**Kick-off: heavy palletizing robot**

We are to develop a four-axis palletizing robot with its own stand and a vacuum carton gripper. The first buyer runs its own packing halls and pays for every repair, so a fitter must be able to change any motor within two hours with the arm left in place. Plan for 800 a year and a works cost of €34,000 without the controller.

**The work**
- Carry 180 kg, gripper included, 3,150 mm from the turning axis, and keep the load level throughout.
- Turn at 130°/s at the waist and both arm axes, and 300°/s at the tool. The waist turns 180° either way, the tool 300°.
- Return to a place within 0.5 mm.
- Meet carton tops between 800 and 3,200 mm above the floor, 1.8 m from the turning axis. Pallets stand on conveyors, and one infeed crosses a gangway.
- Lift a single 400 × 300 mm carton of 30 kg, or a row of 650 × 500 mm and 150 kg.

**The hall**
- The stand may cover 1,300 × 1,300 mm of floor. The whole machine may weigh 2,800 kg, for a 3-tonne truck.
- Some robots go without the stand onto existing plinths: eight M24 bolts on an 800 mm circle, in pairs 15° apart about the diagonals.
- The tool face is ISO 9409-1-125-6-M10.
- A blower gives 0.4 bar below atmosphere and 60 m³/h at floor level, through spiral hose of 50 mm bore and 60 mm outside.
- The controller has its own cabinet with 400 V drives, 24 V and the stop circuit. Mean draw is 3,200 W.
- The air is at 5 to 40 °C and full of carton dust. ISO 10218-1 applies.

We mill, turn, grind, cut and bend sheet, weld, paint and assemble. Foundries, forges, moulders, extruders, gear cutters, spring makers, electronics firms and drive makers supply us.

The designer's answer:

## From carton tops to arm lengths

At full reach the lower arm leans 80° forward and the upper arm hangs 10° below level: 300 + 1,280 sin 80° + 1,350 cos 10° + 260 = 3,150 mm. That is also the folding limit, 70° from square. In this pose axis 3 must hold about 3,750 N m and axis 2 about 7,400 N m.

At 1.8 m from the turning axis, the foam under the gripper reaches from 635 to 3,614 mm above the floor on a 1,600 mm stand. The memo's heights would allow a stand of 1,186 to 1,765 mm, or 1,655 at most if axis 2 has to stop at 80°.

## Keeping weight off the elbow

| Question | Choice | What loses, and why |
|---|---|---|
| Where does the upper arm's drive sit? | At the shoulder, working through a crank and a parallel rod | At the elbow: 144 kg × 9.81 × 1.26 m adds 1.8 kN m, and the upper arm's 3.75 comes onto axis 2 as well. It would hold about 10 kN m against 5.15 rated |
| What carries the arm's weight? | A spring balancer | No balancer: 7.4 kN m against 5.15. A counterweight on a 0.6 m lever needs about 450 kg and takes the machine past 2,800 kg |
| What keeps cartons level? | Two links and a rocker | A belt on 200 mm pulleys: (180 + 95) kg × 9.81 × 0.26 m = 700 N m, a 7 kN pull on a wear part inside the arms |
| What are the arms made of? | Cored castings | Weldments need fixtures, straightening and more machining on each piece. At 800 a year patterns suit the cost aim better |

The balancer hangs between the elbow and a lug 300 mm above the shoulder. At full reach its springs pull about 9 kN on a 0.3 m lever, which leaves axis 2 with 4,750 N m. Its overhung journal is weakest at the 56 mm neck: 9 kN × 159 mm over 17,240 mm³ is 83 MPa.

## What each axis needs and gets

| Axis | Need | Motor × ratio × 0.85, steady / peak | Reducer rating |
|---|---|---|---|
| 1 | Swing about 4,400 kg m² | 4,900 / 12,200 N m, limited by the reducer | 4,900 |
| 2 | Hold 4,750 N m | 35 or 100 × 173.3: 5,150 / 14,700 | 6,800 |
| 3 | Hold 3,750 N m | 5,150 / 14,700 | 6,800 |
| 4 | 750 N m to reach full speed in 0.1 s | 6 or 18 × 80: 400 / 1,200 | 780 |

Axis 1 reaches 130°/s in about 0.8 s. Axes 1 to 3 have the same type of motor, and axes 2 and 3 the same type of reducer, which helps the price and the buyer's spares store. Cycloidal reducers with their own main bearings carry waist, lower arm and tool without further large bearings.

At full reach the parallel rod bears 3,750 / (0.5 × cos 70°) = 22 kN. Peak torque in that pose would make it 86 kN, and its 40 mm pin then bends at about 180 MPa. The crank therefore gets a second bearing in the lower arm's foot. Its share of the 86 kN must still be worked out: a 6016 bears 40 at rest, so the controller may have to cap the torque.

The upper link's shortest lever about the wrist is 142 mm, at the -20° end, so it holds 4.9 kN. I allow 15 kN. The 38.1 × 3.2 mm tube then bears 43 MPa and buckles only at about 61 kN.

## A waist that turns a full circle

The waist reducer is hollow. A tube through it keeps oil from the cables, and a smooth air pipe stands still in the middle while the cables twist round it.

A fixed stop would cost its own width of travel. A stop pin that tilts 13° to either side gives the full 180° both ways. In an overrun at full speed it bends: 69.85³ / 6 × 325 MPa = 18.5 kN m, or 9.7 kJ in 30°. The brake adds about 2.8 kJ, against 11.4 kJ in the swing. That leaves under a tenth, partly on an estimate, so a thicker pin must be worked out. After an overrun the pin is replaced.

Polyurethane dampers stop the arm axes. Axis 3 has one at each end, for 1.4 kJ, but 275 kg at 1.35 m and full speed bring 1.3 kJ and the rotor 0.6. Unless brake and weight are shown to take the rest, it needs longer ones. The front stop between the arms needs a longer one too, as weight mostly adds to the blow there.

## Iron where it is hollow, steel where it turns

| Pieces | Material | Process, and what it asks |
|---|---|---|
| Base, frame, both arms, crank, rod, rocker, wrist housing, rod ear, gear covers | Ductile iron | Sand casting: 1.5° draft, 3 mm stock on machined faces, core openings |
| Link eyes, balancer ends | Cast steel | Cast, so that they can be welded to tube |
| Link tubes, balancer shell, rod guard | S355 | Sawn tube, vented where welding would seal it |
| Stand | S235 | Sawn 152.4 mm square tube and cut plate; seats milled after welding |
| Lids, brackets, connector plate | S235 sheet | Laser cut; brackets bent once |
| Journals, pivot pins, stop dowel | 42CrMo4 | Turned, seats ground |
| Pivot spacers, pin washers and covers, tool flange, cable tube, guide sleeves | C45 | Turned |
| Pinions; centre gear | 16MnCr5; 42CrMo4 | Hobbed, hardened, ground |
| Balancer rod; piston; springs | Hardened shaft steel; cast iron; spring steel | Sawn; turned; coiled and peened |
| Stop pin; air pipe and strap | S355; stainless 304 | Sawn bar; sawn tube and cut plate |
| Gripper frame and bars, hose clamps and post | 6061 and 6063 aluminium | Sawn extrusions, plate, turned parts |
| Tube liner, piston sleeve, spring guide, thrust rings, union collar, button guard, end caps | Acetal | Turned or cut |
| Pads, gaskets | Foam | Cut |
| Two circuit boards | FR4 | Etched and placed by a supplier |

The lower arm has 13 mm walls. At its lowest window the drive's peak leaves 12.2 kN m, which over roughly 0.4 million mm³ gives about 30 MPa. A crash on the dampers brings 214 kN × 0.268 m = 57 kN m at the hub, and up to about 120 MPa at that window.

Motors, reducers, bearings, seals, dampers, valve, connectors and hose are bought.

## Holding one carton or a whole row

Four foam-faced bars cover 600 × 770 mm with 108 cells. A 650 × 500 mm row, its long side across the bars, shuts 72 of them: 72 × 1,113 mm² × 0.04 MPa is 3.2 kN, over twice the weight of 150 kg. A centred 400 × 300 mm carton shuts 28 cells and is held by about 1.2 kN. Each cell has a 1.2 mm throttle, so the 80 open ones pass only about 50 m³/h.

At full reach and 130°/s a 150 kg row pulls sideways with 150 × 2.27² × 3.15 = 2.4 kN, but only 3.2 − 1.5 = 1.7 kN presses it to the foam: with friction below 1.4 it slides off. At peak torque the arm axes can also tear it off. With a row the controller must keep waist and arm axes to speeds and accelerations worked out from the foam's hold and measured friction; can the buyer accept that?

A rotary union at the tool lets hose, valve and cable stay with the wrist.

## Cables and hose that follow the arm

Cables rise through the waist, roll in a loop under the shoulder and run inside both arms. The suction hose runs outside along the links, where it can be changed without opening the arm.

## Building it and changing a motor

1. Weld the stand and mill its seats. Join frame, waist reducer and base, then bolt them down.
2. Lower the arm and crank between the frame's cheeks. Push both reducers in from outside, then fit covers and motors.
3. Add upper arm, wrist, rocker, rod, links and balancer.
4. Fit gripper, cables and hose.

Each motor sits outside its reducer on four screws. Its brake leaves with it, and oil above the opening must be drained first. Before motor 2 or 3 comes off, the fitter takes away any carton and lets the arm down onto a damper with the release buttons, in short steps. Its weight keeps it there without a lock:
- Motor 2: motor 3 first brings the upper arm to 20° down, or the dampers between the arms could catch the lower arm early and hang it on motor 3's brake. The lower arm then lies at its forward end, over a clear place. Without the 180 kg, 7,400 − 180 × 9.81 × 1.26 = 5,175 N m still press it down, and the balancer lifts with only 2,650. If it leans back when motor 2 fails, it falls to its rear end, 42° back, and lies there: 5,175 × sin 42° / sin 80° = 3,500 N m against 1,800 at most.
- Motor 3: the lower arm stands upright, and the upper arm lies against it, 70° down. Without the 180 kg, 3,750 − 180 × 9.81 × 1.33 = 1,400 N m are left at full reach, and 1,400 × cos 70° / cos 10° = 490 N m in this pose.

The other motor's brake stays on. If a brake can't be lifted, or motor 3 fails with the upper arm steeper than 70°, so that the lower arm can't come upright, a crane must hold the arm where it stands.

## Check against the memo

| Target | Verdict |
|---|---|
| 180 kg at 3,150 mm | Met by estimate only: axis 2 holds 4,750 of 5,150 N m, so masses and spring force must be measured. A 150 kg row leaves the gripper 30 kg; as drawn it comes to about 28, and must be weighed |
| Level load | Met, by two parallelograms |
| Speeds | Met by the gearing, but not with a row at full reach: motors turn at up to 3,755 rpm, and the wrist's at 4,000, its limit. Torque at those speeds is to be tested |
| Turning ranges | Met: 180° and 300° either way |
| 0.5 mm | To be tested |
| Carton tops | Met: 635 to 3,614 mm, and still from 745 mm if longer dampers stop axis 2 at 80° |
| Cartons and rows | Holding force met at rest; missed for a row at full reach and speed; grip in other fast moves and in stops, and air flow, to be tested |
| Floor area | Met: 1,168 × 1,168 mm |
| 2,800 kg | Met by estimate at about 2,520 kg, but over my budget of 2,235 |
| Plinth bolts, tool face, hose, 400 V | Met; a plinth also needs a central opening and two M8 threads for the air pipe's strap; the buyer must say whether its own can take them |
| Motor change in two hours | To be tested |
| 3,200 W | To be tested; the balancer serves it |
| Dust, temperature, ISO 10218-1 | To be tested; missed for axis 2's stops, which lack a safe margin, and not shown for the waist's and axis 3's. Cartons drop if the blower stops: the gripper needs a vacuum reserve with a check valve, and the buyer must say who may pass below |
| €34,000 | Not costed; castings, shared drives and stock tube serve it |

What the design costs, and what must still be settled:
- At 3,000 rpm the large motors bear only half their steady torque. Full speed under load is for moves of about a second.
- Peak torques exceed the reducers' ratings, and their makers must agree to them, or the controller must cap them.
- The waist cables twist about 390° per metre and are wear parts. With the upper arm fully down, the wrist's cables bend on about 30 mm, where 42 is usual; they need a wider path there.
- Axis 2's stops have almost no margin in a crash at full speed and load. The lower link clears the crank for only 7.5° past the forward end. Axis 2 needs longer dampers, worked out with a margin and tried in a crash; they may cost travel beyond the 80° of full reach.
- In a crash at axis 3's -20° end, the crank just reaches the hose's soft cuff; the swivel elbow must be moved clear.
- I expect shrinkage voids at two thick places in the base, which must be cored out or better fed. First castings must be cut open or X-rayed.

Open points, not yet in the model that follows:
- Speeds and accelerations with a row, the stops of axes 1 to 3, the vacuum reserve, the swivel elbow's place and the wrist's cable path hold up its release.
- The buyer's answer on plinths holds up only robots without a stand.

design.py (build123d, millimetres) builds the pieces and their assembly, and ends with product, the parts list, where each made piece names the folder of its shop programs. Its other words: bodies: what moves as one, the first standing still; joins: how the copies of a body hold; joints: a tree, each at 0 in the pose drawn; stops: copies that meet at the end of a range; loops: pins that close a linkage; couples: gears, screws, belts and cables; followers: pushed along until they touch; springs: their two ends; order: each copy with the way it comes from, and how far; show: about six seconds of the product at work; stands: false if it is held, hung or bolted down; mounted: what a wall, door or bench holds; pushed: stays until it is moved on; carries: the load of its use; yearly: how many are made in a year; spec: the ratings, loads, sizes and flows of such a product; drives: what moves each axis; tools: tool points with their payload; harnesses: wires and cables with their ends, holds and runs, cut to length. Part 1 of 5:

FILE: design.py
"""Four-axis palletizing robot (reach 3150, payload 180 kg) on its pedestal, with a vacuum carton gripper.

The arm points to -x. "Near" is the -y side (axis 2, balancer), "far" the +y side (axis 3, levelling links).
"""
import math
from bisect import bisect
from collections import namedtuple
from functools import cache
from itertools import accumulate

from build123d import *


def polar(radius, angle):
    return radius * math.cos(math.radians(angle)), radius * math.sin(math.radians(angle))


def ring(radius, count, start=0):
    return [Pos(*polar(radius, start + 360 * k / count)) for k in range(count)]


def grid(xs, ys):
    return [Pos(x, y) for x in xs for y in ys]


def both(size):
    return -size, size


def near(y):
    """A face that looks to the near side, y from the arm's middle plane."""
    return Pos(0, -y, 0) * Rot(90, 0, 0)


def far(y):
    return Pos(0, y, 0) * Rot(-90, 0, 0)


def up(z):
    return Pos(0, 0, z)


def down(z):
    return Pos(0, 0, z) * Rot(180, 0, 0)


def xz(x, z):
    return Pos(x, 0, z)


# ---------------------------------------------------------------- Axes
PEDESTAL_H = 1600
SHOULDER_X, SHOULDER_Z = -300, 814.5
LOWER_ARM, UPPER_ARM, CRANK = 1280, 1350, 500
WRIST_OUT, WRIST_DOWN = 260, 247
REAR_EYE = polar(520, 25)  # lower levelling link, from the shoulder and from the elbow
FRONT_EYE = polar(460, 142)  # upper levelling link, from the elbow and from the wrist
LINK_Y = 170
BALANCER_Y, BALANCER_LEVER = 330, 300
SHOULDER = xz(SHOULDER_X, SHOULDER_Z)

# ---------------------------------------------------------------- Shop practice
DRAFT = 1.5
STOCK = 3  # left on cast faces that are machined
LEAD_IN, PROUD = 0.8, 0.2  # a pin stands proud of its hole, so that its screw clamps on the pin itself
EDGE_BREAK = 0.3  # on cut edges that a hand meets
TOOLING = 8  # holes by which a casting is screwed to the machine's table
TIGHT, PLAY = 0.04, 0.06  # on a shaft's diameter: press fit, sliding fit
PITCH = {3: 0.5, 4: 0.7, 5: 0.8, 6: 1, 8: 1.25, 10: 1.5, 12: 1.75, 14: 1.5, 16: 2, 20: 2.5, 24: 3}
CLEAR = {3: 3.4, 4: 4.5, 5: 5.5, 6: 6.6, 8: 9, 10: 11, 12: 13.5, 16: 17.5, 20: 22, 24: 26}
SUNK_HEAD = {8: 17.92}  # ISO 10642
EYE = "eye"  # in an outline: an arc about this point, not a rounded corner at it

# ---------------------------------------------------------------- Bought units, inner sizes
Ring = namedtuple("Ring", "bore outer width")
ELBOW_BEARING = Ring(65, 120, 32.75)  # 32213
PIVOT_BEARING = Ring(50, 80, 20)  # 32010
ROD_BEARING = Ring(40, 80, 28)  # BS2-2208-2RS
LINK_BEARING = Ring(30, 62, 25)  # BS2-2206-2RS; a link carries up to 15 kN
CRANK_BEARING = Ring(80, 125, 22)  # 6016
GEAR_BEARING = Ring(140, 190, 24)  # 61928
TUBE_SEAL, ELBOW_SEAL, PIVOT_SEAL = Ring(140, 170, 12), Ring(75, 120, 10), Ring(58, 80, 8)
ROCKER_NUT, BALANCER_NUT, NUT_PITCH = Ring(45, 65, 10), Ring(35, 52, 8), 1.5  # KM9, KM7
TUBE_NUT, TUBE_PITCH = Ring(140, 165, 22), 2  # KML28


def housing_d(bearing):
    """The middle of N7."""
    return round(bearing.outer - bearing.outer / 4000, 2)


def journal_d(bearing):
    """The middle of m5."""
    return round(bearing.bore + bearing.bore / 4000, 2)


Gear = namedtuple("Gear", "module teeth width backlash", defaults=(0.04,))  # backlash: what is taken off each tooth
Reducer = namedtuple("Reducer", "length flange_r flange_t flange_pcr case_r case_pcr screw screws race_r hub_r race_w "
                                "pins pin_r throw crank_r cam_r spur bore_r oring_r")
WAIST_GEAR = Reducer(170, 262, 55, 243, 215, 199, 16, 18, 180, 158, 22, 50, 4.5, 2.2, 131.25, 24, Gear(2.5, 36, 20), 76, 215)
ARM_GEAR = Reducer(178, 208, 32, 195, 180, 168, 12, 18, 152, 130, 26, 52, 4, 1.8, 78, 28, Gear(2, 60, 18), 24, 149)
WRIST_GEAR = Reducer(70, 112, 18, 102, 92, 85, 8, 9, 74, 64, 10, 40, 2.5, 1.1, 40.5, 14, Gear(1.5, 36, 10), 17, 82)
WAIST_GRIP, CASE_GRIP = 22, 120  # under the heads of their screws
ARM_PILOT_R, ARM_PILOT_H = 182, 5  # h6 spigot on the carrier's face
CORD = 3  # O-rings

Motor = namedtuple("Motor", "flats corner length flange flange_t pcr screw spigot shaft shank shank_l key centre_screw cover rotor stack overhang brake")
# An air gap 104 across and 130 long gives 35 N m at 16 kPa, which a shut motor bears for long.
BIG_MOTOR = Motor(168, 88, 265, 176, 16, 100, 12, 114.3, 35, 24, 36, 8, 8, 58, 104, 130, 10, Ring(39, 128, 44))
SMALL_MOTOR = Motor(132, 64, 175, 132, 12, 72.5, 8, 95, 25, 17, 26, 5, 5, 50, 66, 38, 14, Ring(29, 102, 19))
AIR_GAP, WINDING_GAP, ROTOR_RIM, ROTOR_WEB, SHAFT_SEAL_Z = 0.8, 4, 9, 12, 9
SOCKET_APART, SOCKET_PROUD = 20, 10

Pinion = namedtuple("Pinion", "gear reach motor")  # reach: from the motor's face to the pinion's end
WAIST_PINION = Pinion(Gear(3, 20, 30), 77, BIG_MOTOR)
ARM_PINION = Pinion(Gear(2, 18, 21, 0.1), 55, BIG_MOTOR)  # its mesh takes 0.19 off centre; the spigots of cover and motor let it go 0.05, and 0.11 at their limits
WRIST_PINION = Pinion(Gear(1.5, 18, 13), 37, SMALL_MOTOR)
CENTRE_WHEEL, CENTRE_SUN = Gear(3, 130, 26, 0.12), Gear(2.5, 69, 23, 0.12)  # flanks of 54 HRC last at 1150 MPa; the peak torque gives 830 and 770

# ---------------------------------------------------------------- Pedestal
PEDESTAL_W, POST, POST_WALL, PLATE = 1000, 152.4, 6.35, 19.05
LEG_AT = (PEDESTAL_W - POST) / 2
LOW_RAIL_Z = 555
FOOT_W, ANCHOR_AT, GUSSET = 320, 125, (75, 180, 9.53)
PEDESTAL_HOLE = 260
AIR_PIPE, AIR_PIPE_WALL, AIR_PIPE_Z = 50.8, 1.5, (-70, 485)  # it stands still in the waist, and the cables slide round it
PIPE_STRAP, STRAP_ANGLE, STRAP_SCREWS = (330, 76), 45, grid(both(150), (0,))
SKIM = 2  # depth of the base's four seats, which are milled in one plane after welding
TOP_PLATE_Z = PEDESTAL_H + SKIM - PLATE

# ---------------------------------------------------------------- Base
BASE_FRONT, BASE_REAR, BASE_HALF, PLINTH_H, BASE_SOLE = -414, 722, 390, 76, 6
BASE_BOLTS = [Pos(*polar(400, quarter + angle)) for quarter in (0, 90, 180, 270) for angle in (37.5, 52.5)]
BASE_FEET = [Rot(0, 0, angle) * Pos(400, 0) for angle in (45, 135, 225, 315)]
GUIDE_SLEEVE, GUIDED_BOLTS, SLEEVE_IN_BASE = Ring(25, 35, 30), BASE_BOLTS[1::4], 20
BASE_DRAINS = grid((-370,), (-100, 0, 100)) + grid(both(160), both(352))
BOLT_SEAT_Z, BASE_PAD_D, BASE_PAD_SPOTS = 80, 170, ring(390, 4, 45)
LIFTING_EAR, LIFTING_EAR_Y, LIFTING_HOLE, LIFTING_NOTCH_Z = (366, 160, 43), (352, 386), 36, 118  # ear: x, z, radius
WAIST_SEAT_Z, WAIST_ROOF_Z, SPIGOT = 175, 135, 6
BOX_X, BOX_TOP, BOX_FLOOR, BOX_HALF = (425, 637), 200, 20, 365
BOX_WALL_X = 655
BOX_SIDE = [(318, BASE_SOLE), (662, BASE_SOLE), (BASE_REAR, 175, 10), (BASE_REAR, BOX_TOP), (418, BOX_TOP, 15), (398, 174, 15), (322, 174, 12)]
BASE_CONE = [(0, 60), (345, 60), (335, PLINTH_H + 2), (255, 125, 60), (232, 150, 30), (230, WAIST_SEAT_Z + SPIGOT, 4), (0, WAIST_SEAT_Z + SPIGOT)]
BASE_VAULT = [(0, -40), (322, -40), (320, 68, 20), (222, WAIST_ROOF_Z - STOCK, 10), (0, WAIST_ROOF_Z - STOCK)]
BASE_RAMP, BASE_RAMP_HALF = [(90, 60), (340, 60), (340, 172), (300, 168, 40)], 292
RAMP_ROOM, RAMP_ROOM_Y = [(205, 50), (400, 50), (400, 152), (300, 152, 25), (205, 104)], (122, 204)
RAMP_VENTS, RAMP_VENT_D = grid((268,), both(160)), 24
SOLE_NOTCH = (235, 355)
LID_X, LID_T, GASKET_T, GASKET_FREE = (452, 654), 3.04, 2, 3
LID_Y, HATCH_Y = (-352, 128), (132, 352)
LID_RIM, LID_EDGE = 22, 10
PANEL = Pos(BOX_WALL_X, 0, 92) * Rot(0, 90, 0) * Rot(0, 0, 90)  # connector plate
PANEL_SIZE, PANEL_T = (480, 124), 4.76
POWER_SOCKET, SIGNAL_SOCKET, USER_SOCKET = Pos(100, 0), Pos(-110, 0), Pos(-60, 0)
GUARD_AT, GUARD_SIZE, GUARD_T, GUARD_WELL = Pos(196, 0), (50, 84), 12, 18  # the buttons' tips lie 7 deep in its wells
GUARD_WELLS, GUARD_SCREWS = grid(both(12), both(16)), grid((0,), both(34))
BUTTONS, BUTTON_D = [GUARD_AT * well for well in GUARD_WELLS], 12  # each lifts one brake, but only while the other hand holds the key turned
KEY_SWITCH, KEY_SWITCH_D = Pos(-10, 0), 19
GROMMET, GROMMET_HOLE = Pos(BOX_X[0], 0, 66) * Rot(0, -90, 0), (80, 15)  # shuts the box off from the tunnel
MAIN_BOARD, MAIN_BOARD_AT = (110, 160), Pos(555, -220)
BRAKE_BOARD, BRAKE_BOARD_AT = (110, 80), Pos(555, 275)
BATTERY_AT, BATTERY_EARS = Pos(590, -95), grid(both(34), (0,))
EARTH_AT = Pos(600, 190)
BOARD_EDGE, BOARD_T, BOSS_TOP, STANDOFF = 6, 1.6, 30, 60
ZERO_AT, BRACKET_T = Pos(5, -320, 92), 4.76  # with the waist at 0, the bracket's tip points at the frame's stop lug
# The loaded swing at full reach and speed brings 11.4 kJ with its rotor. The stop pin bends over the post's edge at 18.5 kN m, under 110 kN at the lug,
# and takes 9.6 kJ in 30 degrees; the brake takes 2.8 kJ on the way.
STOP_R, STOP_TOP, STOP_PIVOT_Z, STOP_TILT = 320, 180, 60, 13
STOP_PIN_D, STOP_PIN_Z, STOP_DOWEL, STOP_DOWEL_Y = 69.85, (-30, 325), 25, (-58, 62)
STOP_POST, STOP_POST_Y = [(-150, 60), (150, 60), (104, STOP_TOP, 10), (-104, STOP_TOP, 10)], (220, 382)
STOP_ROOT, STOP_ROOT_Z = (-75, 75, -66, 80, 12), 32  # the post's root in the vault
STOP_LUG, STOP_LUG_R, STOP_LUG_Z = 50, (255, 348), 350

# ---------------------------------------------------------------- Frame
WAIST_FACE_Z = WAIST_SEAT_Z + WAIST_GEAR.length
DECK_Z = (392, 456)
DECK_PLAN = [(-385, -380, 20), (-140, -380), (-140, -425, 12), (150, -425, 25), (318, -205, 260), (318, 205, 260), (150, 425, 25), (-140, 425, 12), (-140, 380), (-385, 380, 20)]
DECK_POCKET = [(-366, -360, 20), (150, -378, 25), (268, -205, 20), (200, -100), (200, 100), (268, 205, 20), (150, 378, 25), (-366, 360, 20)]
CHEEK_PASS = xz(-262, 496)  # way of the third motor's cables
DECK_SIDE, FORK_HOLES = 425, (-112, 122)
CHEEK_Y, DRUM_R = (205, 385), (268, 236)
CHEEK_SIDE = [(-530, 775, 20), (-490, 625, 300), (-392, 408, 20), (-30, 408, 14), (-30, 742, 14), (-300, 742, 100)]
CHEEK_ROOM = [(-462, 660, 20), (-372, 444, 20), (-52, 444, 20), (-52, 690, 20)]
CHEEK_POCKET = [(-446, 626, 12), (-369, 446, 18), (-55, 446, 18), (-55, 745, 12), (-242, 482, 190)]  # under the reducer's seat
CHEEK_WINDOW = (-16, 82, 476, 562, 22)  # in the near cheek's rear wall
HORN_EYE, HORN_T = (SHOULDER_X + REAR_EYE[0], SHOULDER_Z + REAR_EYE[1]), 46
HORN_SIDE = [(*HORN_EYE, 52, EYE), (-60, 1052, 600), (-310, 1076), (-310, 640), (-40, 640)]
HORN_POCKET = [(112, 1020, 14), (-85, 1022, 14), (-20, 900, 100), (-8, 770, 10)]
LUG_SIDE = [(-258, 1156, 10), (-342, 1156, 10), (-355, 1075, 50), (-430, 1010), (-170, 1010), (-245, 1075, 50)]
LUG_Y, LUG_PIN_Y, LUG_BORE = 288, 223.5, 50
ARM_FACE_Y = 372  # reducers 2 and 3, motor side
ARM_SEAT_Y = ARM_FACE_Y - ARM_GEAR.length
WHEEL_Z, CHAMBER_R, CHAMBER_TOP = 400, 204, 436
WAIST_CLOCK = -5
MOTOR_1_ANGLE = WAIST_CLOCK - 18 * 360 / CENTRE_WHEEL.teeth
WAIST_CASE_SCREWS, WAIST_FLANGE_SCREWS = (ring(r, WAIST_GEAR.screws, WAIST_CLOCK) for r in (WAIST_GEAR.case_pcr, WAIST_GEAR.flange_pcr))
MOTOR_1_R = CENTRE_WHEEL.module * (CENTRE_WHEEL.teeth + WAIST_PINION.gear.teeth) / 2
MOTOR_1_Z, MOTOR_1_FLAT = 475, 92  # its pad is flat toward the rear damper's lug
MOTOR_1 = Pos(*polar(MOTOR_1_R, MOTOR_1_ANGLE), MOTOR_1_Z)
TUBE_BOSS_Z, TUBE_BORE, TUBE_BODY, LINER_BORE = (420, 456), 127, 147, 120.65
TUBE_Z, TUBE_SEAL_Z = (142, TUBE_BOSS_Z[1] + TUBE_NUT.width + 1), 163
# Squeezed to half its height, a damper takes 1.4 kJ at 100 kN, and the long one 3.5 kJ at 214 kN.
DAMPER, DAMPER_GRIP = (70, 56, 60), 12
DAMPER_R, DAMPER_Y, FOLD_DAMPER_Y = 231, 175, 120
DAMPER_LUG = [(196, 0), (266, 0), (262, 22, 8), (208, 84, 8), (196, 84)]  # radius, and depth behind the damper
AXIS_2_RANGE, AXIS_3_RANGE, FOLD, OVERRUN = (-42, 85), (-20, 120), 70, 0.5  # FOLD: how far axes 2 and 3 may differ
ZERO_HOLE, WAIST_ZERO = 8, Pos(82, 272)  # with an axis at 0, a gauge pin passes through a reamed hole in both its links
ARM_ZERO, CRANK_ZERO = (278, 32), (298, 72)  # radius, angle
CRANK_EAR, EAR_W = (266, -122), 48  # it meets the dampers: radius of the tip, angle
CRANK_STOPS = [(-1, CRANK_EAR[1] + end + way * OVERRUN, way) for end, way in zip(AXIS_3_RANGE, both(1))]  # cheek (1 is near), angle of the ear that meets it, way in which the ear comes
# Going either way, the loaded arm brings 2.3 kJ, its rotor 0.6 and gravity 0.55 more; in 7 degrees the long damper takes 3.1 kJ and the brake, which falls late, 0.4.
LONG_DAMPER, LONG_DAMPER_R, LONG_DAMPER_SCREWS = (150, 56, 70), 268, grid(both(45), (0,))
FORWARD_EAR, FORWARD_EAR_ANGLE = [(140, -108), (343, -16, 8), (343, EAR_W / 2, 8), (140, EAR_W / 2)], 205
REAR_EAR, REAR_EAR_ANGLE = [(r, -side, *corner) for r, side, *corner in FORWARD_EAR], ARM_ZERO[1]
FORWARD_LUG, REAR_LUG = [(186, 0), (428, 0), (448, 54), (376, 52, 80), (235, 103), (186, 16)], [(186, 0), (343, 0), (343, 22, 8), (276, 90), (186, 16)]  # back to back, from the deck up
FORWARD_STOP, REAR_STOP = (1, FORWARD_EAR_ANGLE + AXIS_2_RANGE[1] + OVERRUN, 1), (1, REAR_EAR_ANGLE + AXIS_2_RANGE[0] - OVERRUN, -1)
COVER_T, COVER_RIM, COVER_FLOOR, COVER_WELL, COVER_GRIP = 48, 36, 33, 118, 17.5
COVER_WASHER, BASE_WASHER = Ring(13, 24, 2.5), Ring(25, 44, 4)
PLUG, DECK_PLUGS = 14, [Pos(*polar(170, 5)), Pos(*polar(170, 170))]
COVER_PLUGS = ring(134, 3)[1:]  # fill and drain, each over a spur gear's pocket

# ---------------------------------------------------------------- Lower arm, crank, parallel rod
ARM_WALL = 13
ARM_PLANE = Plane((0, 0, 0), x_dir=(0, 0, 1), z_dir=(-1, 0, 0))
ARM_ROWS = [  # height, near side, far side, back, front, fullness, widest line
    (-122, -190, -94, -122, 128, 4, 0), (10, -190, -94, -122, 135, 4, 0), (150, -192, -94, -104, 168, 4, 0), (290, -190, -86, -68, 190, 4, 0),
    (440, -184, 5, -50, 200, 4, 0), (610, -168, 50, -48, 202, 4, 0), (800, -142, 66, -45, 186, 4, 0), (960, -110, 74, -42, 146, 4, 0),
    (1100, -84, 80, -42, 92, 4, 0), (1200, -81, 81, -48, 64, 4, 0), (LOWER_ARM, -79, 79, -54, 56, 4, 0)]
ARM_FLOOR = (190, -192, -93, -94, 176, 4, 0)  # where its hollow starts, clear of the hub's oil room
ARM_SUMP, ARM_SUMP_Y = [(-112, 62, 8), (-58, 108, 40), (0, 122, 60), (82, 98, 10), (60, 200), (-140, 200)], (112, 146)
ARM_WINDOWS = [(215, -140, 90, 44), (640, -52, 120, 62), (930, -18, 100, 56)]  # in the back: height, y, length, width
FOOT_R, FOOT_IN_Y, FOOT_BOSS_Y, FOOT_CORE, FOOT_DISH = 192, 148, 90, 113, (60, 30)
FOOT_FLOOR = [(0, -FOOT_DISH[0]), (90, -FOOT_DISH[0], 10), (100, -FOOT_DISH[1], 10), (138, -FOOT_DISH[1], 10)]  # stepped, so that a wall of 16 shuts the oil room
HEAD_R, HEAD_HALF, HEAD_GAP, HEAD_CORE, ELBOW_SEAT_Y = 82, 85, 24, 106, 41
INNER_SEAL_Y = 33
FORK_IN, FORK_OUT, FORK_PAD, FORK_R, ROD_HALF, ROD_EYE_R, ROD_W = 33, 84, 86, 62, 30, 58, 76
EYE_SHOULDER, TINE_BORES = 68, {near: 38, far: 42}
CRANK_SIDE = [(CRANK, 0, FORK_R, EYE), (385, 42, 200), (170, 52, 90), (0, 0, 112, EYE), (270, -112, 400)]
CRANK_ROOM = [(375, -58, 14), (-84, 72, 16), (0, 0, 94, EYE), (265, -94, 200)]
CRANK_SLOT = [(600, -130), (440, -130), (415, -45, 30), (-110, 100), (-110, 130), (600, 130)]
CRANK_HORN = [(0, 0, 150, EYE), (188, -20), (150, 170, 200), (130, 288, 20), (58, 310, 20), (0, 185, 60)]
CRANK_WEB, CRANK_WEB_PLAN = [(135, 0), (345, 0), (345, 36), (176, 56, 110), (146, 185), (135, 185)], [(130, 66), (350, 66), (350, 76), (170, 136), (130, 136)]
CRANK_HORN_Y, CRANK_ZERO_Y, CRANK_DISH = (96, 140), 145, 76
LINK_COVE, LINK_COVE_ANGLES = (201, 21), (-45, 90)  # in the hub's rim, clear of the lower link while the long damper is squeezed: radius of its path, and its own

# ---------------------------------------------------------------- Upper arm, rocker, links
BEAM_HALF, SADDLE_HALF, EAR_IN, EAR_OUT, EAR_BORE = 68, 130, 89, 165, 80
NOSE_R, NOSE_SEAT_Y = 60, 38
BEAM_SIDE = [(-UPPER_ARM, 0, NOSE_R, EYE), (-1290, -64, 200), (-800, 14, 3000), (-365, 74, 250), (-160, 38, 200), (100, 8), (425, 16), (480, 56), (312, 152, 120), (125, 312, 110), (-640, 246, 3500)]
BEAM_ROOM = [(-1270, -44, 10), (-800, 28, 3000), (-365, 88, 250), (-160, 56), (300, 40), (300, 138), (120, 297, 95), (-640, 232, 3500), (-1270, 66, 10)]
SADDLE_SIDE = [(0, 0, 94, EYE), (105, 2, 50), (440, 12), (470, 68), (300, 160, 30), (-385, 120), (-385, 78), (-150, 30, 120)]
SADDLE_PLAN = [(-390, 60), (-130, SADDLE_HALF, 300), (275, SADDLE_HALF, 60), (440, 70), (480, 60)]
SADDLE_ROOM = [(100, 17, 10), (375, 30, 10), (375, 92, 10), (290, 141, 10), (-120, 120, 10), (-140, 45, 10), (-60, 85, 60), (60, 85, 60)]
TAIL_SIDE = [(CRANK, 0, FORK_R, EYE), (330, 138), (300, 20), (428, 20, 18)]
ELBOW_GAP = [(-300, -140), (250, -140), (250, 60, 20), (120, 122, 60), (-200, 106, 30), (-300, 60)]
TAIL_SLOT = [(600, 140), (405, 140), (405, 74), (296, 132), (240, 70), (240, -140), (600, -140)]
BEAM_WINDOWS, BEAM_WINDOW = [(-555, 152, 7), (-105, 211, 6)], (232, 66)
BACK_WINDOW, NOSE_WINDOW = (220, 228, 49.5), (-1170, -45, -81)
BEAM_TAPS = {10: grid((-1150,), (2, 42)) + grid((-392,), (156, 196)), 6: grid((-735,), (86, 143)) + [Pos(-1218, 39), Pos(-1185, -14)]}
TAIL_BLOCK = (345, 405, 60, 150)
SADDLE_TAP = Pos(SADDLE_PLAN[2][0], -SADDLE_HALF, 136) * Rot(0, 0, 20) * Pos(32, 0) * near(0.1)
ROCKER_Y, ROCKER_HALF, ROCKER_HUB, ROCKER_LAND = 220, 14, (64, 48), 14
ROCKER_SIDE = [(0, 0, 72, EYE), (220, 62, 500), (*REAR_EYE, 46, EYE), (80, 262, 1500), (*FRONT_EYE, 46, EYE), (-190, 100, 500)]
ROCKER_POCKET, ROCKER_WEB = [(10, 52, 70), (345, 185, 14), (-250, 238, 14)], 8
ROCKER_BOSS_EDGE = 7  # cast so round that facing leaves a blunt edge
PIN_FACE_Y, PIN_GRIP, PIN_BORE, PIN_HEAD = 197, 46, 36, (44, 5)  # link pins: the face that they come out of, and its boss
PIN_WASHER, PIN_WASHER_LAND, THRUST_RING = Ring(11, 60, 5), (40, 1), (38.1, 68)
LINK_TUBE, LINK_WALL, LINK_EYE_R, LINK_EYE_HALF, LINK_EYE_HOLE, LINK_NECK, LINK_SPIGOT = 38.1, 3.2, 44, 17, 52, 105, 25
CAP_T = 6

# ---------------------------------------------------------------- Balancer
SHELL_D, SHELL_WALL, SHELL_Z = 215.9, 7.94, (-717, -65)
BALANCER_EYE_HALF, BALANCER_EYE_R, BALANCER_NECK = 34, 56, 56
GABLE = [(0, 0, 62, EYE), (-98, -28, 20), (-100, -58), (100, -58), (98, -28, 20)]
PISTON_Z, PISTON_ROD_D, ROD_EAR_L = (-108, -88), 63.5, 105  # piston
SPRING_SEAT_Z, GUIDE_BUSH = -695, Ring(63.7, 76.2, 63.5)
GUARD_D, GUARD_WALL, GUARD_END_Z = 95.25, 3.2, -895
Spring = namedtuple("Spring", "wire outer coils free hand")
# Shot-peened and preset 54SiCr6, long and soft: together 4.8 to 9.0 kN over the stroke of 309. Their shear swings by 380 MPa, up to 800, and by 285 to a lean of 70 degrees.
OUTER_SPRING, INNER_SPRING = Spring(15, 187, 12, 930, "right"), Spring(12, 151, 15, 940, "left")
PISTON_SLEEVE, SLEEVE_LAND, SLEEVE_BARB = Ring(190.5, 199.5, 200), 45, (0.5, 4, 8)  # barb: height, width, and how far under the top it starts
SPRING_GUIDE, GUIDE_FLANGE, PISTON_PILOT = Ring(101.6, 124, 205), (156, 6), 25

# ---------------------------------------------------------------- Wrist
WRIST_HALF, WRIST_IN, WRIST_RECESS_Y, WRIST_BORE, BOWL_R = 128, 72, 110, 60, 132
WRIST_SIDE = [(0, 0, 56, EYE), (-150, -18, 200), (-330, -112, 120), (-400, -126), (-400, -198), (-150, -198, 70)]
WRIST_HORN = [(*FRONT_EYE, 42, EYE), (-392, 150), (-372, 20, 200), (-300, -120), (-60, -60), (-30, 25), (-130, 36, 60)]
WRIST_HORN_Y = (97, 125)
WRIST_PANEL, WRIST_PANEL_DEPTH = [(-62, -20, 8), (-150, -40, 60), (-258, -98, 10), (-258, -126, 10), (-135, -126, 30), (-62, -55, 10)], 4  # sunk into the near side
MOTOR_4_Z, WRIST_FACE_Z, MOTOR_WELL = -132, -155, 90
TOOL_FLANGE_R, TOOL_FLANGE_T = 110, WRIST_DOWN + WRIST_FACE_Z - WRIST_GEAR.length
TOOL_SCREWS, TOOL_DOWEL, TOOL_RECESS = ring(62.5, 6, 30), Pos(62.5, 0), 80  # ISO 9409-1-125-6-M10
TOOL_ZERO_HOLE = 6  # with axis 4 at 0, gauge pins in the flange's rim and under the housing touch

# ---------------------------------------------------------------- Gripper and hose
SPACER_D, SPACER_T, ADAPTER_W, ADAPTER_T = 180, 36, 250, 12.7
# Spacer and collar are a rotary union: the vacuum passes axis 4 through them, and hose, valve and cable stay with the wrist.
UNION_COLLAR, UNION_SEALS_Z, UNION_CHANNEL, UNION_PORT = Ring(180.5, 220, 35.5), (-5, -31), (73, 16), 14  # channel: radius of its floor, width
UNION_PIPE, UNION_SOCKET = Ring(22.225, 28, 76), (25, 16)
GIRDER, GIRDER_L, GIRDER_X, GIRDER_WALL, GIRDER_CHORD, GIRDER_PORTS = (60, 90), 730, 95, 7, 12, grid((0,), both(34))
GIRDER_TOP = -SPACER_T - ADAPTER_T
END_PLATE_T, END_SCREWS = 6.35, [Pos(x, 0) * port for x in both(GIRDER_X) for port in GIRDER_PORTS]
GIRDER_SCREWS = grid(both(15), both(105))
ADAPTER_SCREWS = [Pos(x, 0) * spot for x in both(GIRDER_X) for spot in GIRDER_SCREWS]
BAR, BAR_L, BAR_WALL, BAR_TOP, BAR_PORTS = (128, 58), 580, 4, -212, grid(both(56), (0,))
BAR_PITCH = 214
BAR_YS = [BAR_PITCH * (k - 1.5) for k in range(4)]
BAR_CAP_T, FOAM_T = 10, 25
HANGER_X = GIRDER_X + 14
SUCTION_HOLES = grid([HANGER_X * k / 2 for k in range(-4, 5)], (-36, 0, 36))
# 108 cells at 0.4 bar under air hold 4.8 kN, three times the heaviest load; with 80 of them open, their throttles pass 50 m3/h and 97% of the vacuum stays.
CELL, THROTTLE_D, ACCESS_D, HANGER_SPOTS = (44, 26), 1.2, 21, grid(both(HANGER_X), (0,))
HANGER_D, HANGER_FLATS, HANGER_FOOT, HANGER_WASHER = 22, 23.812, 14, Ring(10.5, 20, 2)
NIPPLE_X, NIPPLE_D, BRANCH_D = 250, 40, 50
TEE_Z, TEE_YS = GIRDER_TOP - GIRDER[1] / 2, both(BAR_PITCH)
VALVE, VALVE_TURN, VALVE_SCREWS = (74, 98, 92), Rot(0, 0, -24), grid((0,), both(30))
UNION_OUT = VALVE_TURN * up(-SPACER_T / 2) * far(UNION_COLLAR.outer / 2)
VALVE_AT = VALVE_TURN * Pos(0, UNION_COLLAR.outer / 2 + UNION_PIPE.width + VALVE[1] / 2, -37)
HOSE_D, HOSE_BORE, HOLDER_H = 60, 50, 45
CLAMP, CLAMP_SCREWS, CLAMP_GAP = (62, 29, 35), grid(both(25), (0,)), 0.5
HOSE_POST, HOSE_POST_AT, HOSE_CLAMPS_AT = 195, 180, ((170, 0), (1020, 75))
DECK_HOLDER = Pos(170, 205, 460) * Rot(0, 0, 35)
DECK_SCREWS = grid(both(25), (-55,))
MOUNT_H = 14
CABLE_CLAMP, CABLE_CLAMP_SCREWS = (30, 64, 46), grid((0,), both(23))
BASE_CLAMP_BORE, DECK_CLAMP_BORE = 23, 16  # a tenth under their bundles
SWIVEL_OUT, SWIVEL_POST = Rot(0, 0, 78) * Pos(66, 0, AIR_PIPE_Z[1] + 34) * Rot(0, 90, 0), Rot(0, 0, 20) * Pos(112, 0, AIR_PIPE_Z[1])
Bracket = namedtuple("Bracket", "foot leg angle foot_holes leg_holes t bend_r", defaults=(BRACKET_T, 5))  # foot and leg each start at the bend, on y = 0
ZERO_BRACKET = Bracket([(-52, 0), (-52, -8), (-112, -8, 4), (-112, -46, 6), (112, -46, 6), (112, -8, 4), (62, -8), (62, 0)],
                       [(-52, 0), (62, 0), (66, 125, 30), (104, 190, 6), (100, 210, 4), (-4, 222, 4), (-2, 165, 30), (-48, 45, 30)], 80, grid(both(85), (-27,)), [])
DECK_BRACKET = Bracket([(-45, 0), (-45, -75, 8), (45, -75, 8), (45, 0)], [(-45, 0), (45, 0), (45, 40), (25, 125, 8), (-25, 125, 8), (-45, 40)], 90, DECK_SCREWS, [Pos(0, 100)])
WRIST_BRACKET = Bracket([(-40, 0), (-40, -6), (-146, -6, 8), (-146, -60, 20), (-210, -115, 20), (-220, -188, 20), (-288, -221), (-288, -290, 8), (-140, -290, 10), (-110, -265, 10), (-110, -45, 15), (25, -30, 8), (25, 0)],
                        [(-40, 0), (25, 0), (25, 25, 10), (72, 126, 20), (72, 158, 8), (25, 158, 8), (-40, 25, 10)], 90, grid((-270,), (-238, -273)), [Pos(50, 136)], 7.94, 12)
WRIST_BRACKET_AT = xz(-615, 425) * far(WRIST_HORN_Y[0] - WRIST_BRACKET.t) * Rot(0, 0, 180)  # it holds the hose beyond the link, clear of the folding arm
WRIST_HOLDER_TURN = 22
VALVE_BRACKET_AT = xz(-164, VALVE_AT.position.Z + VALVE[2] - WRIST_DOWN + BRACKET_T + 5) * far(WRIST_HALF)  # behind the wrist; it carries the valve and the hose's last holder
VALVE_BRACKET_SCREWS, VALVE_HOLDER = [Pos(-50, -39), Pos(10, -39), Pos(-25, -92)], Pos(-240, -147) * Rot(0, 0, 42)
VALVE_BRACKET = Bracket([(-28, 0), (-28, -8), (-70, -8, 10), (-270, -140, 15), (-243, -179, 15), (-5, -112, 20), (32, -55, 20), (32, 0)], [(-28, 0), (32, 0), (32, 120, 8), (-28, 120, 8)], 90,
                        [*VALVE_BRACKET_SCREWS, Pos(VALVE_HOLDER.position)],
                        [Pos(x - WRIST_OUT - VALVE_BRACKET_AT.position.X, y - WRIST_HALF - BRACKET_T - 5) for x, y, _ in ((VALVE_AT * spot).position for spot in VALVE_SCREWS)])


# ================================================================ Ways of drawing
def outline(nodes):
    """A face from corners (x, y), rounded corners (x, y, r) and eyes (x, y, r, EYE); with eyes they run anticlockwise."""
    count = len(nodes)
    centres = [Vector(n[0], n[1]) for n in nodes]
    radii = [n[2] if len(n) == 4 else 0 for n in nodes]
    legs = []
    for k in range(count):
        j = (k + 1) % count
        span = centres[j] - centres[k]
        out = span.normalized().rotate(Axis.Z, -math.degrees(math.acos((radii[k] - radii[j]) / span.length)))
        legs.append((centres[k] + out * radii[k], centres[j] + out * radii[j]))
    turns = []
    for k, node in enumerate(nodes):
        come, go = ((b - a).normalized() for a, b in (legs[k - 1], legs[k]))
        if len(node) == 4:
            sweep = math.degrees(math.atan2(come.cross(go).Z, come.dot(go))) % 360
            turns.append((legs[k - 1][1], centres[k] + (legs[k - 1][1] - centres[k]).rotate(Axis.Z, sweep / 2), legs[k][0]))
        elif len(node) == 3:
            half = math.acos(come.dot(go)) / 2
            back = node[2] * math.tan(half)
            turns.append((centres[k] - come * back, centres[k] + (go - come).normalized() * node[2] * (1 / math.cos(half) - 1), centres[k] + go * back))
        else:
            turns.append((centres[k],))
    edges = []
    for k, turn in enumerate(turns):
        edges += [Edge.make_three_point_arc(*turn)] if len(turn) == 3 else []
        edges.append(Edge.make_line(turn[-1], turns[(k + 1) % count][0]))
    face = Face(Wire(edges))
    return face if face.normal_at().Z > 0 else Face(Wire([edge.reversed() for edge in edges[::-1]]))


def oblong(x0, x1, y0, y1, radius):
    return outline([(x0, y0, radius), (x1, y0, radius), (x1, y1, radius), (x0, y1, radius)])


def disc(radius, x=0, y=0):
    return Pos(x, y) * Face(Wire.make_circle(radius))


def pad(face, place, depth, edge=0, draft=DRAFT):
    """The face drawn out from a place by depth (either way), with draft, and with its free edges rounded."""
    with BuildPart() as part:
        extrude(face, abs(depth), dir=(0, 0, 1), taper=draft)
        if edge:
            fillet(part.faces().sort_by(Axis.Z)[-1].edges(), edge)
    return place * (part.part if depth > 0 else part.part.mirror(Plane.XY))


def slab(face, half, edge=0, y=0):
    """A side view drawn out both ways from its parting at y."""
    with BuildPart() as part:
        add([pad(face, near(-y), depth, edge) for depth in both(half)])
    return part.part


def turned(profile):
    """A solid about z from (radius, z) corners."""
    with BuildPart() as part:
        revolve(Plane.XZ * outline(profile), Axis.Z)
    return part.part


def stepped(steps, start=0, bore=0, edge=LEAD_IN):
    """A shaft of (diameter, z of its end) steps, with a lead-in on every outer corner."""
    corners, radii = [], [0, *(d / 2 for d, _ in steps), 0]
    for k, (z0, z1) in enumerate(zip([start, *(z for _, z in steps)], (z for _, z in steps))):
        before, r, after = radii[k:k + 3]
        first, last = (other if r - other < 1.5 * edge else r - edge for other in (before, after))
        corners += [(first, z0), (r, z0 + edge)] if r - before > edge else [(r, z0)]
        corners += [(r, z1 - edge), (last, z1)] if r - after > edge else [(r, z1)]
    return turned([(bore / 2, start), *dict.fromkeys(corners), (bore / 2, steps[-1][1])])


def sleeve(r0, r1, z0, z1):
    return turned([(r0, z0), (r1, z0), (r1, z1), (r0, z1)])


Cut = namedtuple("Cut", "kind d depth place")


def cuts(kind, d, depth, place, spots=(Pos(),)):
    """Machined rounds that go in along the place's -z. face: flat-bottomed; bore: the same, H7, with a lead-in; boss; drill; tap; sink: for a countersunk screw."""
    return [Cut(kind, d, depth, place * spot) for spot in spots]


def faced(d, place, spots=(Pos(),), over=STOCK + 1):
    """Spot faces that end at the place."""
    return cuts("face", d, over, place, [spot * up(over) for spot in spots])


def oil_way(place, depth, spots=(Pos(),)):
    return cuts("tap", PLUG, 13, place, spots) + cuts("drill", 8, depth, place, spots)


def grease_way(place, depth):
    return cuts("tap", 6, 7, place) + cuts("drill", 4, depth, place)


def tap_drill(d, depth):
    return round(d - PITCH[d] + 0.01, 1), depth + 3 * PITCH[d]


@cache
def cutter(kind, d, depth):
    r = d / 2
    if kind == "tap":
        core, deep = tap_drill(d, depth)
        return turned([(0, 0), (r, 0), (r, -depth), (core / 2, -depth), (core / 2, -deep), (0, -deep - 0.3 * core)])
    if kind == "sink":
        return turned([(0, 0), (SUNK_HEAD[d] / 2, 0), (CLEAR[d] / 2, (CLEAR[d] - SUNK_HEAD[d]) / 2), (CLEAR[d] / 2, -depth), (0, -depth)])
    if kind == "boss":
        return turned([(r - LEAD_IN, 0), (r + 15, 0), (r + 15, -depth), (r, -depth), (r, -LEAD_IN)])
    mouth = [(r + LEAD_IN, 0), (r, -LEAD_IN)] if kind == "bore" else [(r, 0)]
    return turned([(0, 0), *mouth, (r, -depth), (0, -depth - 0.3 * d * (kind == "drill"))])


def machine(*groups):
    """Takes the cuts out of the part that is being built."""
    sizes = {}
    for cut in (cut for group in groups for cut in group):
        sizes.setdefault(cut[:3], []).append(cut.place)
    for size, places in sizes.items():
        add([place * cutter(*size) for place in places], mode=Mode.SUBTRACT)


@cache
def teeth(gear):
    """The section of a 20 degree involute spur gear, with a tooth on +x."""
    pitch = gear.module * gear.teeth / 2
    base, root, tip = pitch * math.cos(math.radians(20)), pitch - 1.25 * gear.module, pitch + gear.module

    def involute(r):
        angle = math.acos(min(base / r, 1))
        return math.tan(angle) - angle

    def half(r):
        return math.degrees((math.pi * gear.module / 2 - gear.backlash) / (2 * pitch) + involute(pitch) - involute(r))

    foot, step, edges = max(base, root), 360 / gear.teeth, []
    for at in (k * step for k in range(gear.teeth)):
        for way in (-1, 1):
            edges.append(Edge.make_three_point_arc(*(polar(r, at + way * half(r)) for r in (foot, (foot + tip) / 2, tip))))
            edges += [Edge.make_line(polar(root, at + way * half(foot)), polar(foot, at + way * half(foot)))] if foot > root else []
        edges.append(Edge.make_three_point_arc(*(polar(tip, at + way * half(tip)) for way in (-1, 0, 1))))
        edges.append(Edge.make_three_point_arc(*(polar(root, at + a) for a in (half(foot), step / 2, step - half(foot)))))
    return Face(Wire(edges))


def cross_section(x, y0, y1, z0, z1, power, mid):
    """A rounded section across x, widest at mid, from where both halves lean in by twice the draft."""
    y, half, edges = (y0 + y1) / 2, (y1 - y0) / 2, []
    for high in (z1 - mid, z0 - mid):
        lean = math.tan(math.radians(2 * DRAFT)) * abs(high)
        turns = [k * math.pi / 400 for k in range(401)]
        rise = [abs(math.sin(t)) ** (2 / power) if 0 < k < 400 else 0 for k, t in enumerate(turns)]
        fine = [Vector(x, y + (half - lean * r) * math.copysign(abs(math.cos(t)) ** (2 / power), math.cos(t)), mid + high * r) for t, r in zip(turns, rise)]
        run = [0, *accumulate((b - a).length for a, b in zip(fine, fine[1:]))]
        spots = [(bisect(run, s := run[-1] * k / 12) - 1, s) for k in range(1, 12)]
        points = [fine[0], *(fine[i] + (fine[i + 1] - fine[i]) * ((s - run[i]) / (run[i + 1] - run[i])) for i, s in spots), fine[-1]]
        ways = [Vector(0, -lean, way * high).normalized() * (run[-1] / 12) for way in (1, -1)]
        edges.append(Edge.make_spline(points, ways, parameters=list(range(13)), scale=False))
    return Wire(edges)


def lofted(rows, plane, count=24):
    """A smooth solid through rows, evened out on curves that never overshoot them."""
    steps = [math.hypot(b[0] - a[0], max(abs(v - u) for u, v in zip(a[1:5], b[1:5]))) for a, b in zip(rows, rows[1:])]
    rates = [[(v - u) / h for u, v in zip(a, b)] for a, b, h in zip(rows, rows[1:], steps)]
    slopes = [rates[0], *([2 * p * q / (p + q) if p * q > 0 else 0 for p, q in zip(a, b)] for a, b in zip(rates, rates[1:])), rates[-1]]
    sections = []
    for i in range(count):
        s, k = i * sum(steps) / (count - 1), 0
        while k < len(steps) - 1 and s > steps[k]:
            s, k = s - steps[k], k + 1
        t, h = s / steps[k], steps[k]
        row = [(1 + 2 * t) * (1 - t) ** 2 * a + t * (1 - t) ** 2 * h * p + t * t * (3 - 2 * t) * b + t * t * (t - 1) * h * q
               for a, b, p, q in zip(rows[k], rows[k + 1], slopes[k], slopes[k + 1])]
        sections.append(plane * cross_section(*row))
    return Solid.make_loft(sections)


def window(length, width, place, depth):
    """An oval opening, depth to each side of the place."""
    with BuildPart() as part:
        with BuildSketch():
            SlotOverall(length, width)
        extrude(amount=depth, both=True)
    return place * part.part


def corners_of(size, edge):
    return grid(both(size[0] / 2 - edge), both(size[1] / 2 - edge))


def middle(span):
    return (span[0] + span[1]) / 2


def length_of(span):
    return span[1] - span[0]


# ================================================================ Base
def lid_place(span):
    return Pos(middle(LID_X), middle(span), BOX_TOP)


def lid_size(span):
    return length_of(LID_X), length_of(span)


def rim_screws(size):
    """Round a cover, 120 apart at most."""
    xs, ys = ([span * (k / count - 0.5) for count in [math.ceil(span / 120)] for k in range(count + 1)] for span in (s - 2 * LID_EDGE for s in size))
    return grid(xs, both(ys[-1])) + grid(both(xs[-1]), ys[1:-1])


BOARD_POSTS = [at * spot for at, size in ((MAIN_BOARD_AT, MAIN_BOARD), (BRAKE_BOARD_AT, BRAKE_BOARD)) for spot in corners_of(size, BOARD_EDGE)]
BATTERY_POSTS = [BATTERY_AT * spot for spot in BATTERY_EARS]
BASE_CLAMP = Pos(505, 0, 42)
STOP, STOP_PIVOT = Pos(0, STOP_R, STOP_TOP), Pos(0, STOP_R, STOP_PIVOT_Z)
WAIST_DRAIN = Pos(*polar(108, 135)) * down(WAIST_ROOF_Z - STOCK)  # reached through the pedestal's top


def plinth(inset):
    front, half = BASE_FRONT + inset, BASE_HALF - inset
    return outline([(front, -half, 280 - inset), (410, -half), (410, half), (front, half, 280 - inset)])


def clamp_post(place, height):
    """A cast seat for a cable clamp, drawn down from its top."""
    return pad(panel([size + 4 for size in CABLE_CLAMP], 8), place, -height, draft=-3)


def stop_slot(z):
    """The stop pin's pocket at a height: the tilted pin lies along either end of it."""
    tilt = math.radians(STOP_TILT)
    with BuildSketch(Plane.XY.offset(z), mode=Mode.PRIVATE) as slot:
        with Locations((0, STOP_R)):
            SlotOverall(2 * (z - STOP_PIVOT_Z) * math.tan(tilt) + STOP_PIN_D / math.cos(tilt), STOP_PIN_D + 4)
    return slot.sketch.face()


def stop_pocket():
    """Open below, so that dirt falls through."""
    waist = stop_slot(STOP_PIVOT_Z - STOP_PIN_Z[0])
    with BuildPart() as pocket:
        loft([waist, stop_slot(STOP_TOP + 10)], ruled=True)
        extrude(waist, 80, dir=(0, 0, -1))
    return pocket.part

@cache
def base_body():
    with BuildPart() as base:
        add(pad(plinth(0), up(BASE_SOLE), PLINTH_H - BASE_SOLE, 8))
        add(turned(BASE_CONE))
        # connection box, with the cable tunnel and the ramp that run to it
        add(pad(outline(BOX_SIDE), near(-2 * BASE_HALF), 4 * BASE_HALF, draft=0)
            & pad(oblong(300, BASE_REAR + 4, -BASE_HALF - 2, BASE_HALF + 2, 14), up(BASE_SOLE), BOX_TOP - BASE_SOLE, 7))
        add(pad(oblong(150, 440, -125, 125, 30), up(60), 108, 24, draft=8))
        add(pad(outline(BASE_RAMP), near(-BASE_HALF), 2 * BASE_HALF, draft=0) & pad(oblong(80, 360, *both(BASE_RAMP_HALF), 5), up(60), 120))
        add(pad(oblong(-120, 120, -54, 40, 10), ZERO_AT * up(-30), 30, 3))
        add(pad(outline(STOP_POST), near(-BASE_HALF), 200, draft=0) & pad(oblong(-170, 170, *STOP_POST_Y, 5), up(60), STOP_TOP))
        for way in (1, -1):
            add(pad(oblong(310, 402, *sorted((way * (BASE_RAMP_HALF + 1), way * LIFTING_EAR_Y[0])), 4), up(LIFTING_NOTCH_Z), 100, draft=-DRAFT), mode=Mode.SUBTRACT)
            add(pad(disc(LIFTING_EAR[2], *LIFTING_EAR[:2]), near(-way * LIFTING_EAR_Y[0]), -way * 50, draft=0)
                & pad(oblong(310, 420, *sorted(way * (y + 2) for y in LIFTING_EAR_Y), 4), up(LIFTING_EAR[1]), 50))
        add([pad(oblong(-45, 26, -78, 78, 22), foot * up(BASE_SOLE), -BASE_SOLE - STOCK, draft=10) for foot in BASE_FEET])
        add([pad(disc(32), bolt * up(70), BOLT_SEAT_Z + STOCK - 70, draft=8) for bolt in BASE_BOLTS])
        add([pad(disc(29), bolt * up(BOLT_SEAT_Z + STOCK), 110, draft=-DRAFT) for bolt in BASE_BOLTS], mode=Mode.SUBTRACT)
    return base.part


@cache
def base_rooms():
    """The vault under the reducer, the cable tunnel, the connection box and the guarded bay behind it."""
    with BuildPart() as rooms:
        add([pad(plinth(15), up(-40), PLINTH_H + 26, draft=0), pad(oblong(334, 409, -276, 276, 10), up(50), 108, 8, draft=0), pad(oblong(335, 408, -370, 370, 10), up(50), LIFTING_NOTCH_Z - 66, 8, draft=0)])
        add([pad(outline(RAMP_ROOM), near(way * RAMP_ROOM_Y[0]), way * length_of(RAMP_ROOM_Y), draft=0) for way in (1, -1)])
        add([pad(oblong(-48, 90, -88, 88, 30), foot * up(-50), 68, draft=0) for foot in BASE_FEET], mode=Mode.SUBTRACT)
        add([bolt * turned([(0, 0), (27, 0), (27, 60), (36, 80), (36, 200), (0, 200)]) for bolt in BASE_BOLTS], mode=Mode.SUBTRACT)
        add(pad(oblong(250, 440, -108, 108, 5), up(BASE_SOLE + 2), 200, draft=0), mode=Mode.SUBTRACT)
        add(turned(BASE_VAULT))
        add(pad(oblong(*STOP_ROOT), STOP * up(STOP_ROOT_Z - STOP_TOP), 110, draft=0), mode=Mode.SUBTRACT)
        add(stop_pocket())
        add([pad(oblong(*SOLE_NOTCH, -20, BASE_SOLE + 8, 7), near(way * (BASE_HALF - 17)), way * 25, draft=0) for way in (1, -1)])
        add(stepped([(TUBE_SEAL.outer - 2 * STOCK, TUBE_SEAL_Z - STOCK), (TUBE_BODY + 8, 220)], 100))
        add(pad(oblong(200, BOX_X[0] - GROMMET_HOLE[1], -95, 95, 10), up(BOX_FLOOR), 130, 9, draft=0))
        add(GROMMET * sleeve(0, GROMMET_HOLE[0] / 2, -5, GROMMET_HOLE[1] + 5))
        add(pad(oblong(*BOX_X, -BOX_HALF, BOX_HALF, 15), up(BOX_FLOOR), BOX_TOP - 18 - BOX_FLOOR, 8, draft=0))
        for span in (LID_Y, HATCH_Y):
            x, y = (s / 2 - LID_RIM for s in lid_size(span))
            add(pad(oblong(-x, x, -y, y, 12), lid_place(span) * up(-30), 60, draft=0))
        x, y = (s / 2 - LID_RIM for s in PANEL_SIZE)
        add(pad(oblong(-x, x, -y, y, 12), PANEL * up(-30), 60, draft=0))
        add(pad(outline([(BOX_WALL_X, -40), (780, -40), (780, 168), (672, 168), (672, 230), (BOX_WALL_X, 230)]), near(-BOX_HALF), 2 * BOX_HALF, draft=0))
        add([pad(disc(9), spot * up(BOX_FLOOR - 1), BOSS_TOP + 1 - BOX_FLOOR, draft=8)
             for spot in (*BOARD_POSTS, *BATTERY_POSTS, EARTH_AT)], mode=Mode.SUBTRACT)
        add(clamp_post(BASE_CLAMP, 30), mode=Mode.SUBTRACT)
        add(turned([(0, WAIST_SEAT_Z - 4), (176, WAIST_SEAT_Z - 4), (178, WAIST_SEAT_Z + STOCK), (WAIST_GEAR.case_r - STOCK, WAIST_SEAT_Z + STOCK), (WAIST_GEAR.case_r - STOCK, 220), (0, 220)]))
    return rooms.part


def base_jig_cuts():
    """Foundation bolts, lifting ears, vents, covers, brackets, boards and the reducer's screws."""
    g = WAIST_GEAR
    return [*cuts("drill", CLEAR[24], BOLT_SEAT_Z + 1, up(BOLT_SEAT_Z), BASE_BOLTS), *cuts("drill", RAMP_VENT_D, 45, up(165), RAMP_VENTS),
            *(Cut("face", LIFTING_HOLE, 42, xz(*LIFTING_EAR[:2]) * side(BASE_HALF)) for side in (near, far)),
            *cuts("tap", 6, 11, PANEL, rim_screws(PANEL_SIZE)), *cuts("tap", 8, 14, ZERO_AT, ZERO_BRACKET.foot_holes),
            *cuts("tap", 8, 14, near(BASE_HALF), grid((5,), (28, 54))),
            *cuts("tap", 3, 8, up(BOSS_TOP), BOARD_POSTS + BATTERY_POSTS), *cuts("tap", 6, 12, up(BOSS_TOP), [EARTH_AT]), *cuts("tap", 6, 11, BASE_CLAMP, CABLE_CLAMP_SCREWS),
            *(cut for span in (LID_Y, HATCH_Y) for cut in cuts("tap", 6, 10, lid_place(span), rim_screws(lid_size(span)))),
            *cuts("bore", STOP_DOWEL, BASE_HALF - STOP_R - STOP_ROOT[2] + 3, up(STOP_PIVOT_Z) * far(BASE_HALF - 1)), *oil_way(WAIST_DRAIN, 42),
            *cuts("bore", ZERO_HOLE, 20, up(STOP_TOP) * WAIST_ZERO),
            *cuts("drill", CLEAR[g.screw], 45, up(WAIST_SEAT_Z), WAIST_CASE_SCREWS)]


BASE_CLAMPS = cuts("drill", TOOLING, 80, up(PLINTH_H), BASE_DRAINS)
BASE_PADS, BOLT_SEATS = faced(BASE_PAD_D, down(0), BASE_PAD_SPOTS), faced(46, up(BOLT_SEAT_Z), BASE_BOLTS)
ROOF_SEATS = faced(28, Pos(), [spot * down(WAIST_ROOF_Z) for spot in WAIST_CASE_SCREWS])
SLEEVE_BORES = cuts("bore", GUIDE_SLEEVE.outer, SLEEVE_IN_BASE, Pos(), [bolt * down(0) for bolt in GUIDED_BOLTS])


def base_seat_cuts():
    return [*cuts("bore", 2 * WAIST_GEAR.case_r, SPIGOT, up(WAIST_SEAT_Z + SPIGOT)),
            *cuts("bore", TUBE_SEAL.outer, TUBE_SEAL_Z - WAIST_ROOF_Z + STOCK, down(WAIST_ROOF_Z - STOCK))]


def make_base():
    with BuildPart() as base:
        add(base_body())
        add(base_rooms(), mode=Mode.SUBTRACT)
        machine(BASE_CLAMPS, BASE_PADS, SLEEVE_BORES, BOLT_SEATS, ROOF_SEATS, base_seat_cuts(), base_jig_cuts())
    return base.part


def make_guide_sleeve():
    """Two of them set the base on its pedestal within 0.1"""
    with BuildPart() as guide:
        add(stepped([(GUIDE_SLEEVE.outer - PLAY, SLEEVE_IN_BASE)], SLEEVE_IN_BASE - GUIDE_SLEEVE.width, GUIDE_SLEEVE.bore, 2.5))
    return guide.part


# ================================================================ Frame
DECK_CABLE_CLAMPS = [Pos(-14, -120, 525) * Rot(0, 0, -90), Pos(-140, -30, 535) * Rot(0, 0, 190)]
DECK_MOUNTS = [Pos(-300, -112, 460) * Rot(0, 0, 180), Pos(CHEEK_PASS.position.X, 140, 466) * Rot(0, 0, 90)]
FRAME_MOUNTS = DECK_MOUNTS + [near(CHEEK_Y[1]) * Pos(x, 476) for x in (-110, -225)]
HORN_PIN = SHOULDER * xz(*REAR_EYE)
BALANCER_PIN = SHOULDER * up(BALANCER_LEVER)
ZERO_PAD, CHEEK_REAR = 40, Pos(CHEEK_SIDE[3][0], -333) * Rot(0, 90, 0) * Rot(0, 0, 90)


def damper_seat(cheek, angle, way, size=DAMPER, radius=DAMPER_R):
    return SHOULDER * near(cheek * DAMPER_Y) * Rot(0, 0, angle) * Pos(radius, way * (EAR_W / 2 + size[2])) * Rot(90 * way, 0, 0)


FRAME_DAMPERS, LONG_DAMPER_SEATS = [damper_seat(*stop) for stop in CRANK_STOPS], [damper_seat(*stop, LONG_DAMPER, LONG_DAMPER_R) for stop in (FORWARD_STOP, REAR_STOP)]


def behind_damper(nodes, cheek, angle, way, depth, size=DAMPER):
    """An outline given from a damper's seat backward, drawn out from the cheek's inner face by depth, into the cheek if positive."""
    face = outline([(r, way * (EAR_W / 2 + size[2] + back), *corner) for r, back, *corner in nodes])
    return pad(face, SHOULDER * near(cheek * CHEEK_Y[0]) * Rot(0, 0, angle), cheek * depth, draft=0)


def drum():
    deep = length_of(CHEEK_Y)
    return turned([(0, 0), (DRUM_R[0], 0), (DRUM_R[0] - 2, 45, 150), (DRUM_R[1], deep + 2, 10), (0, deep + 2)])
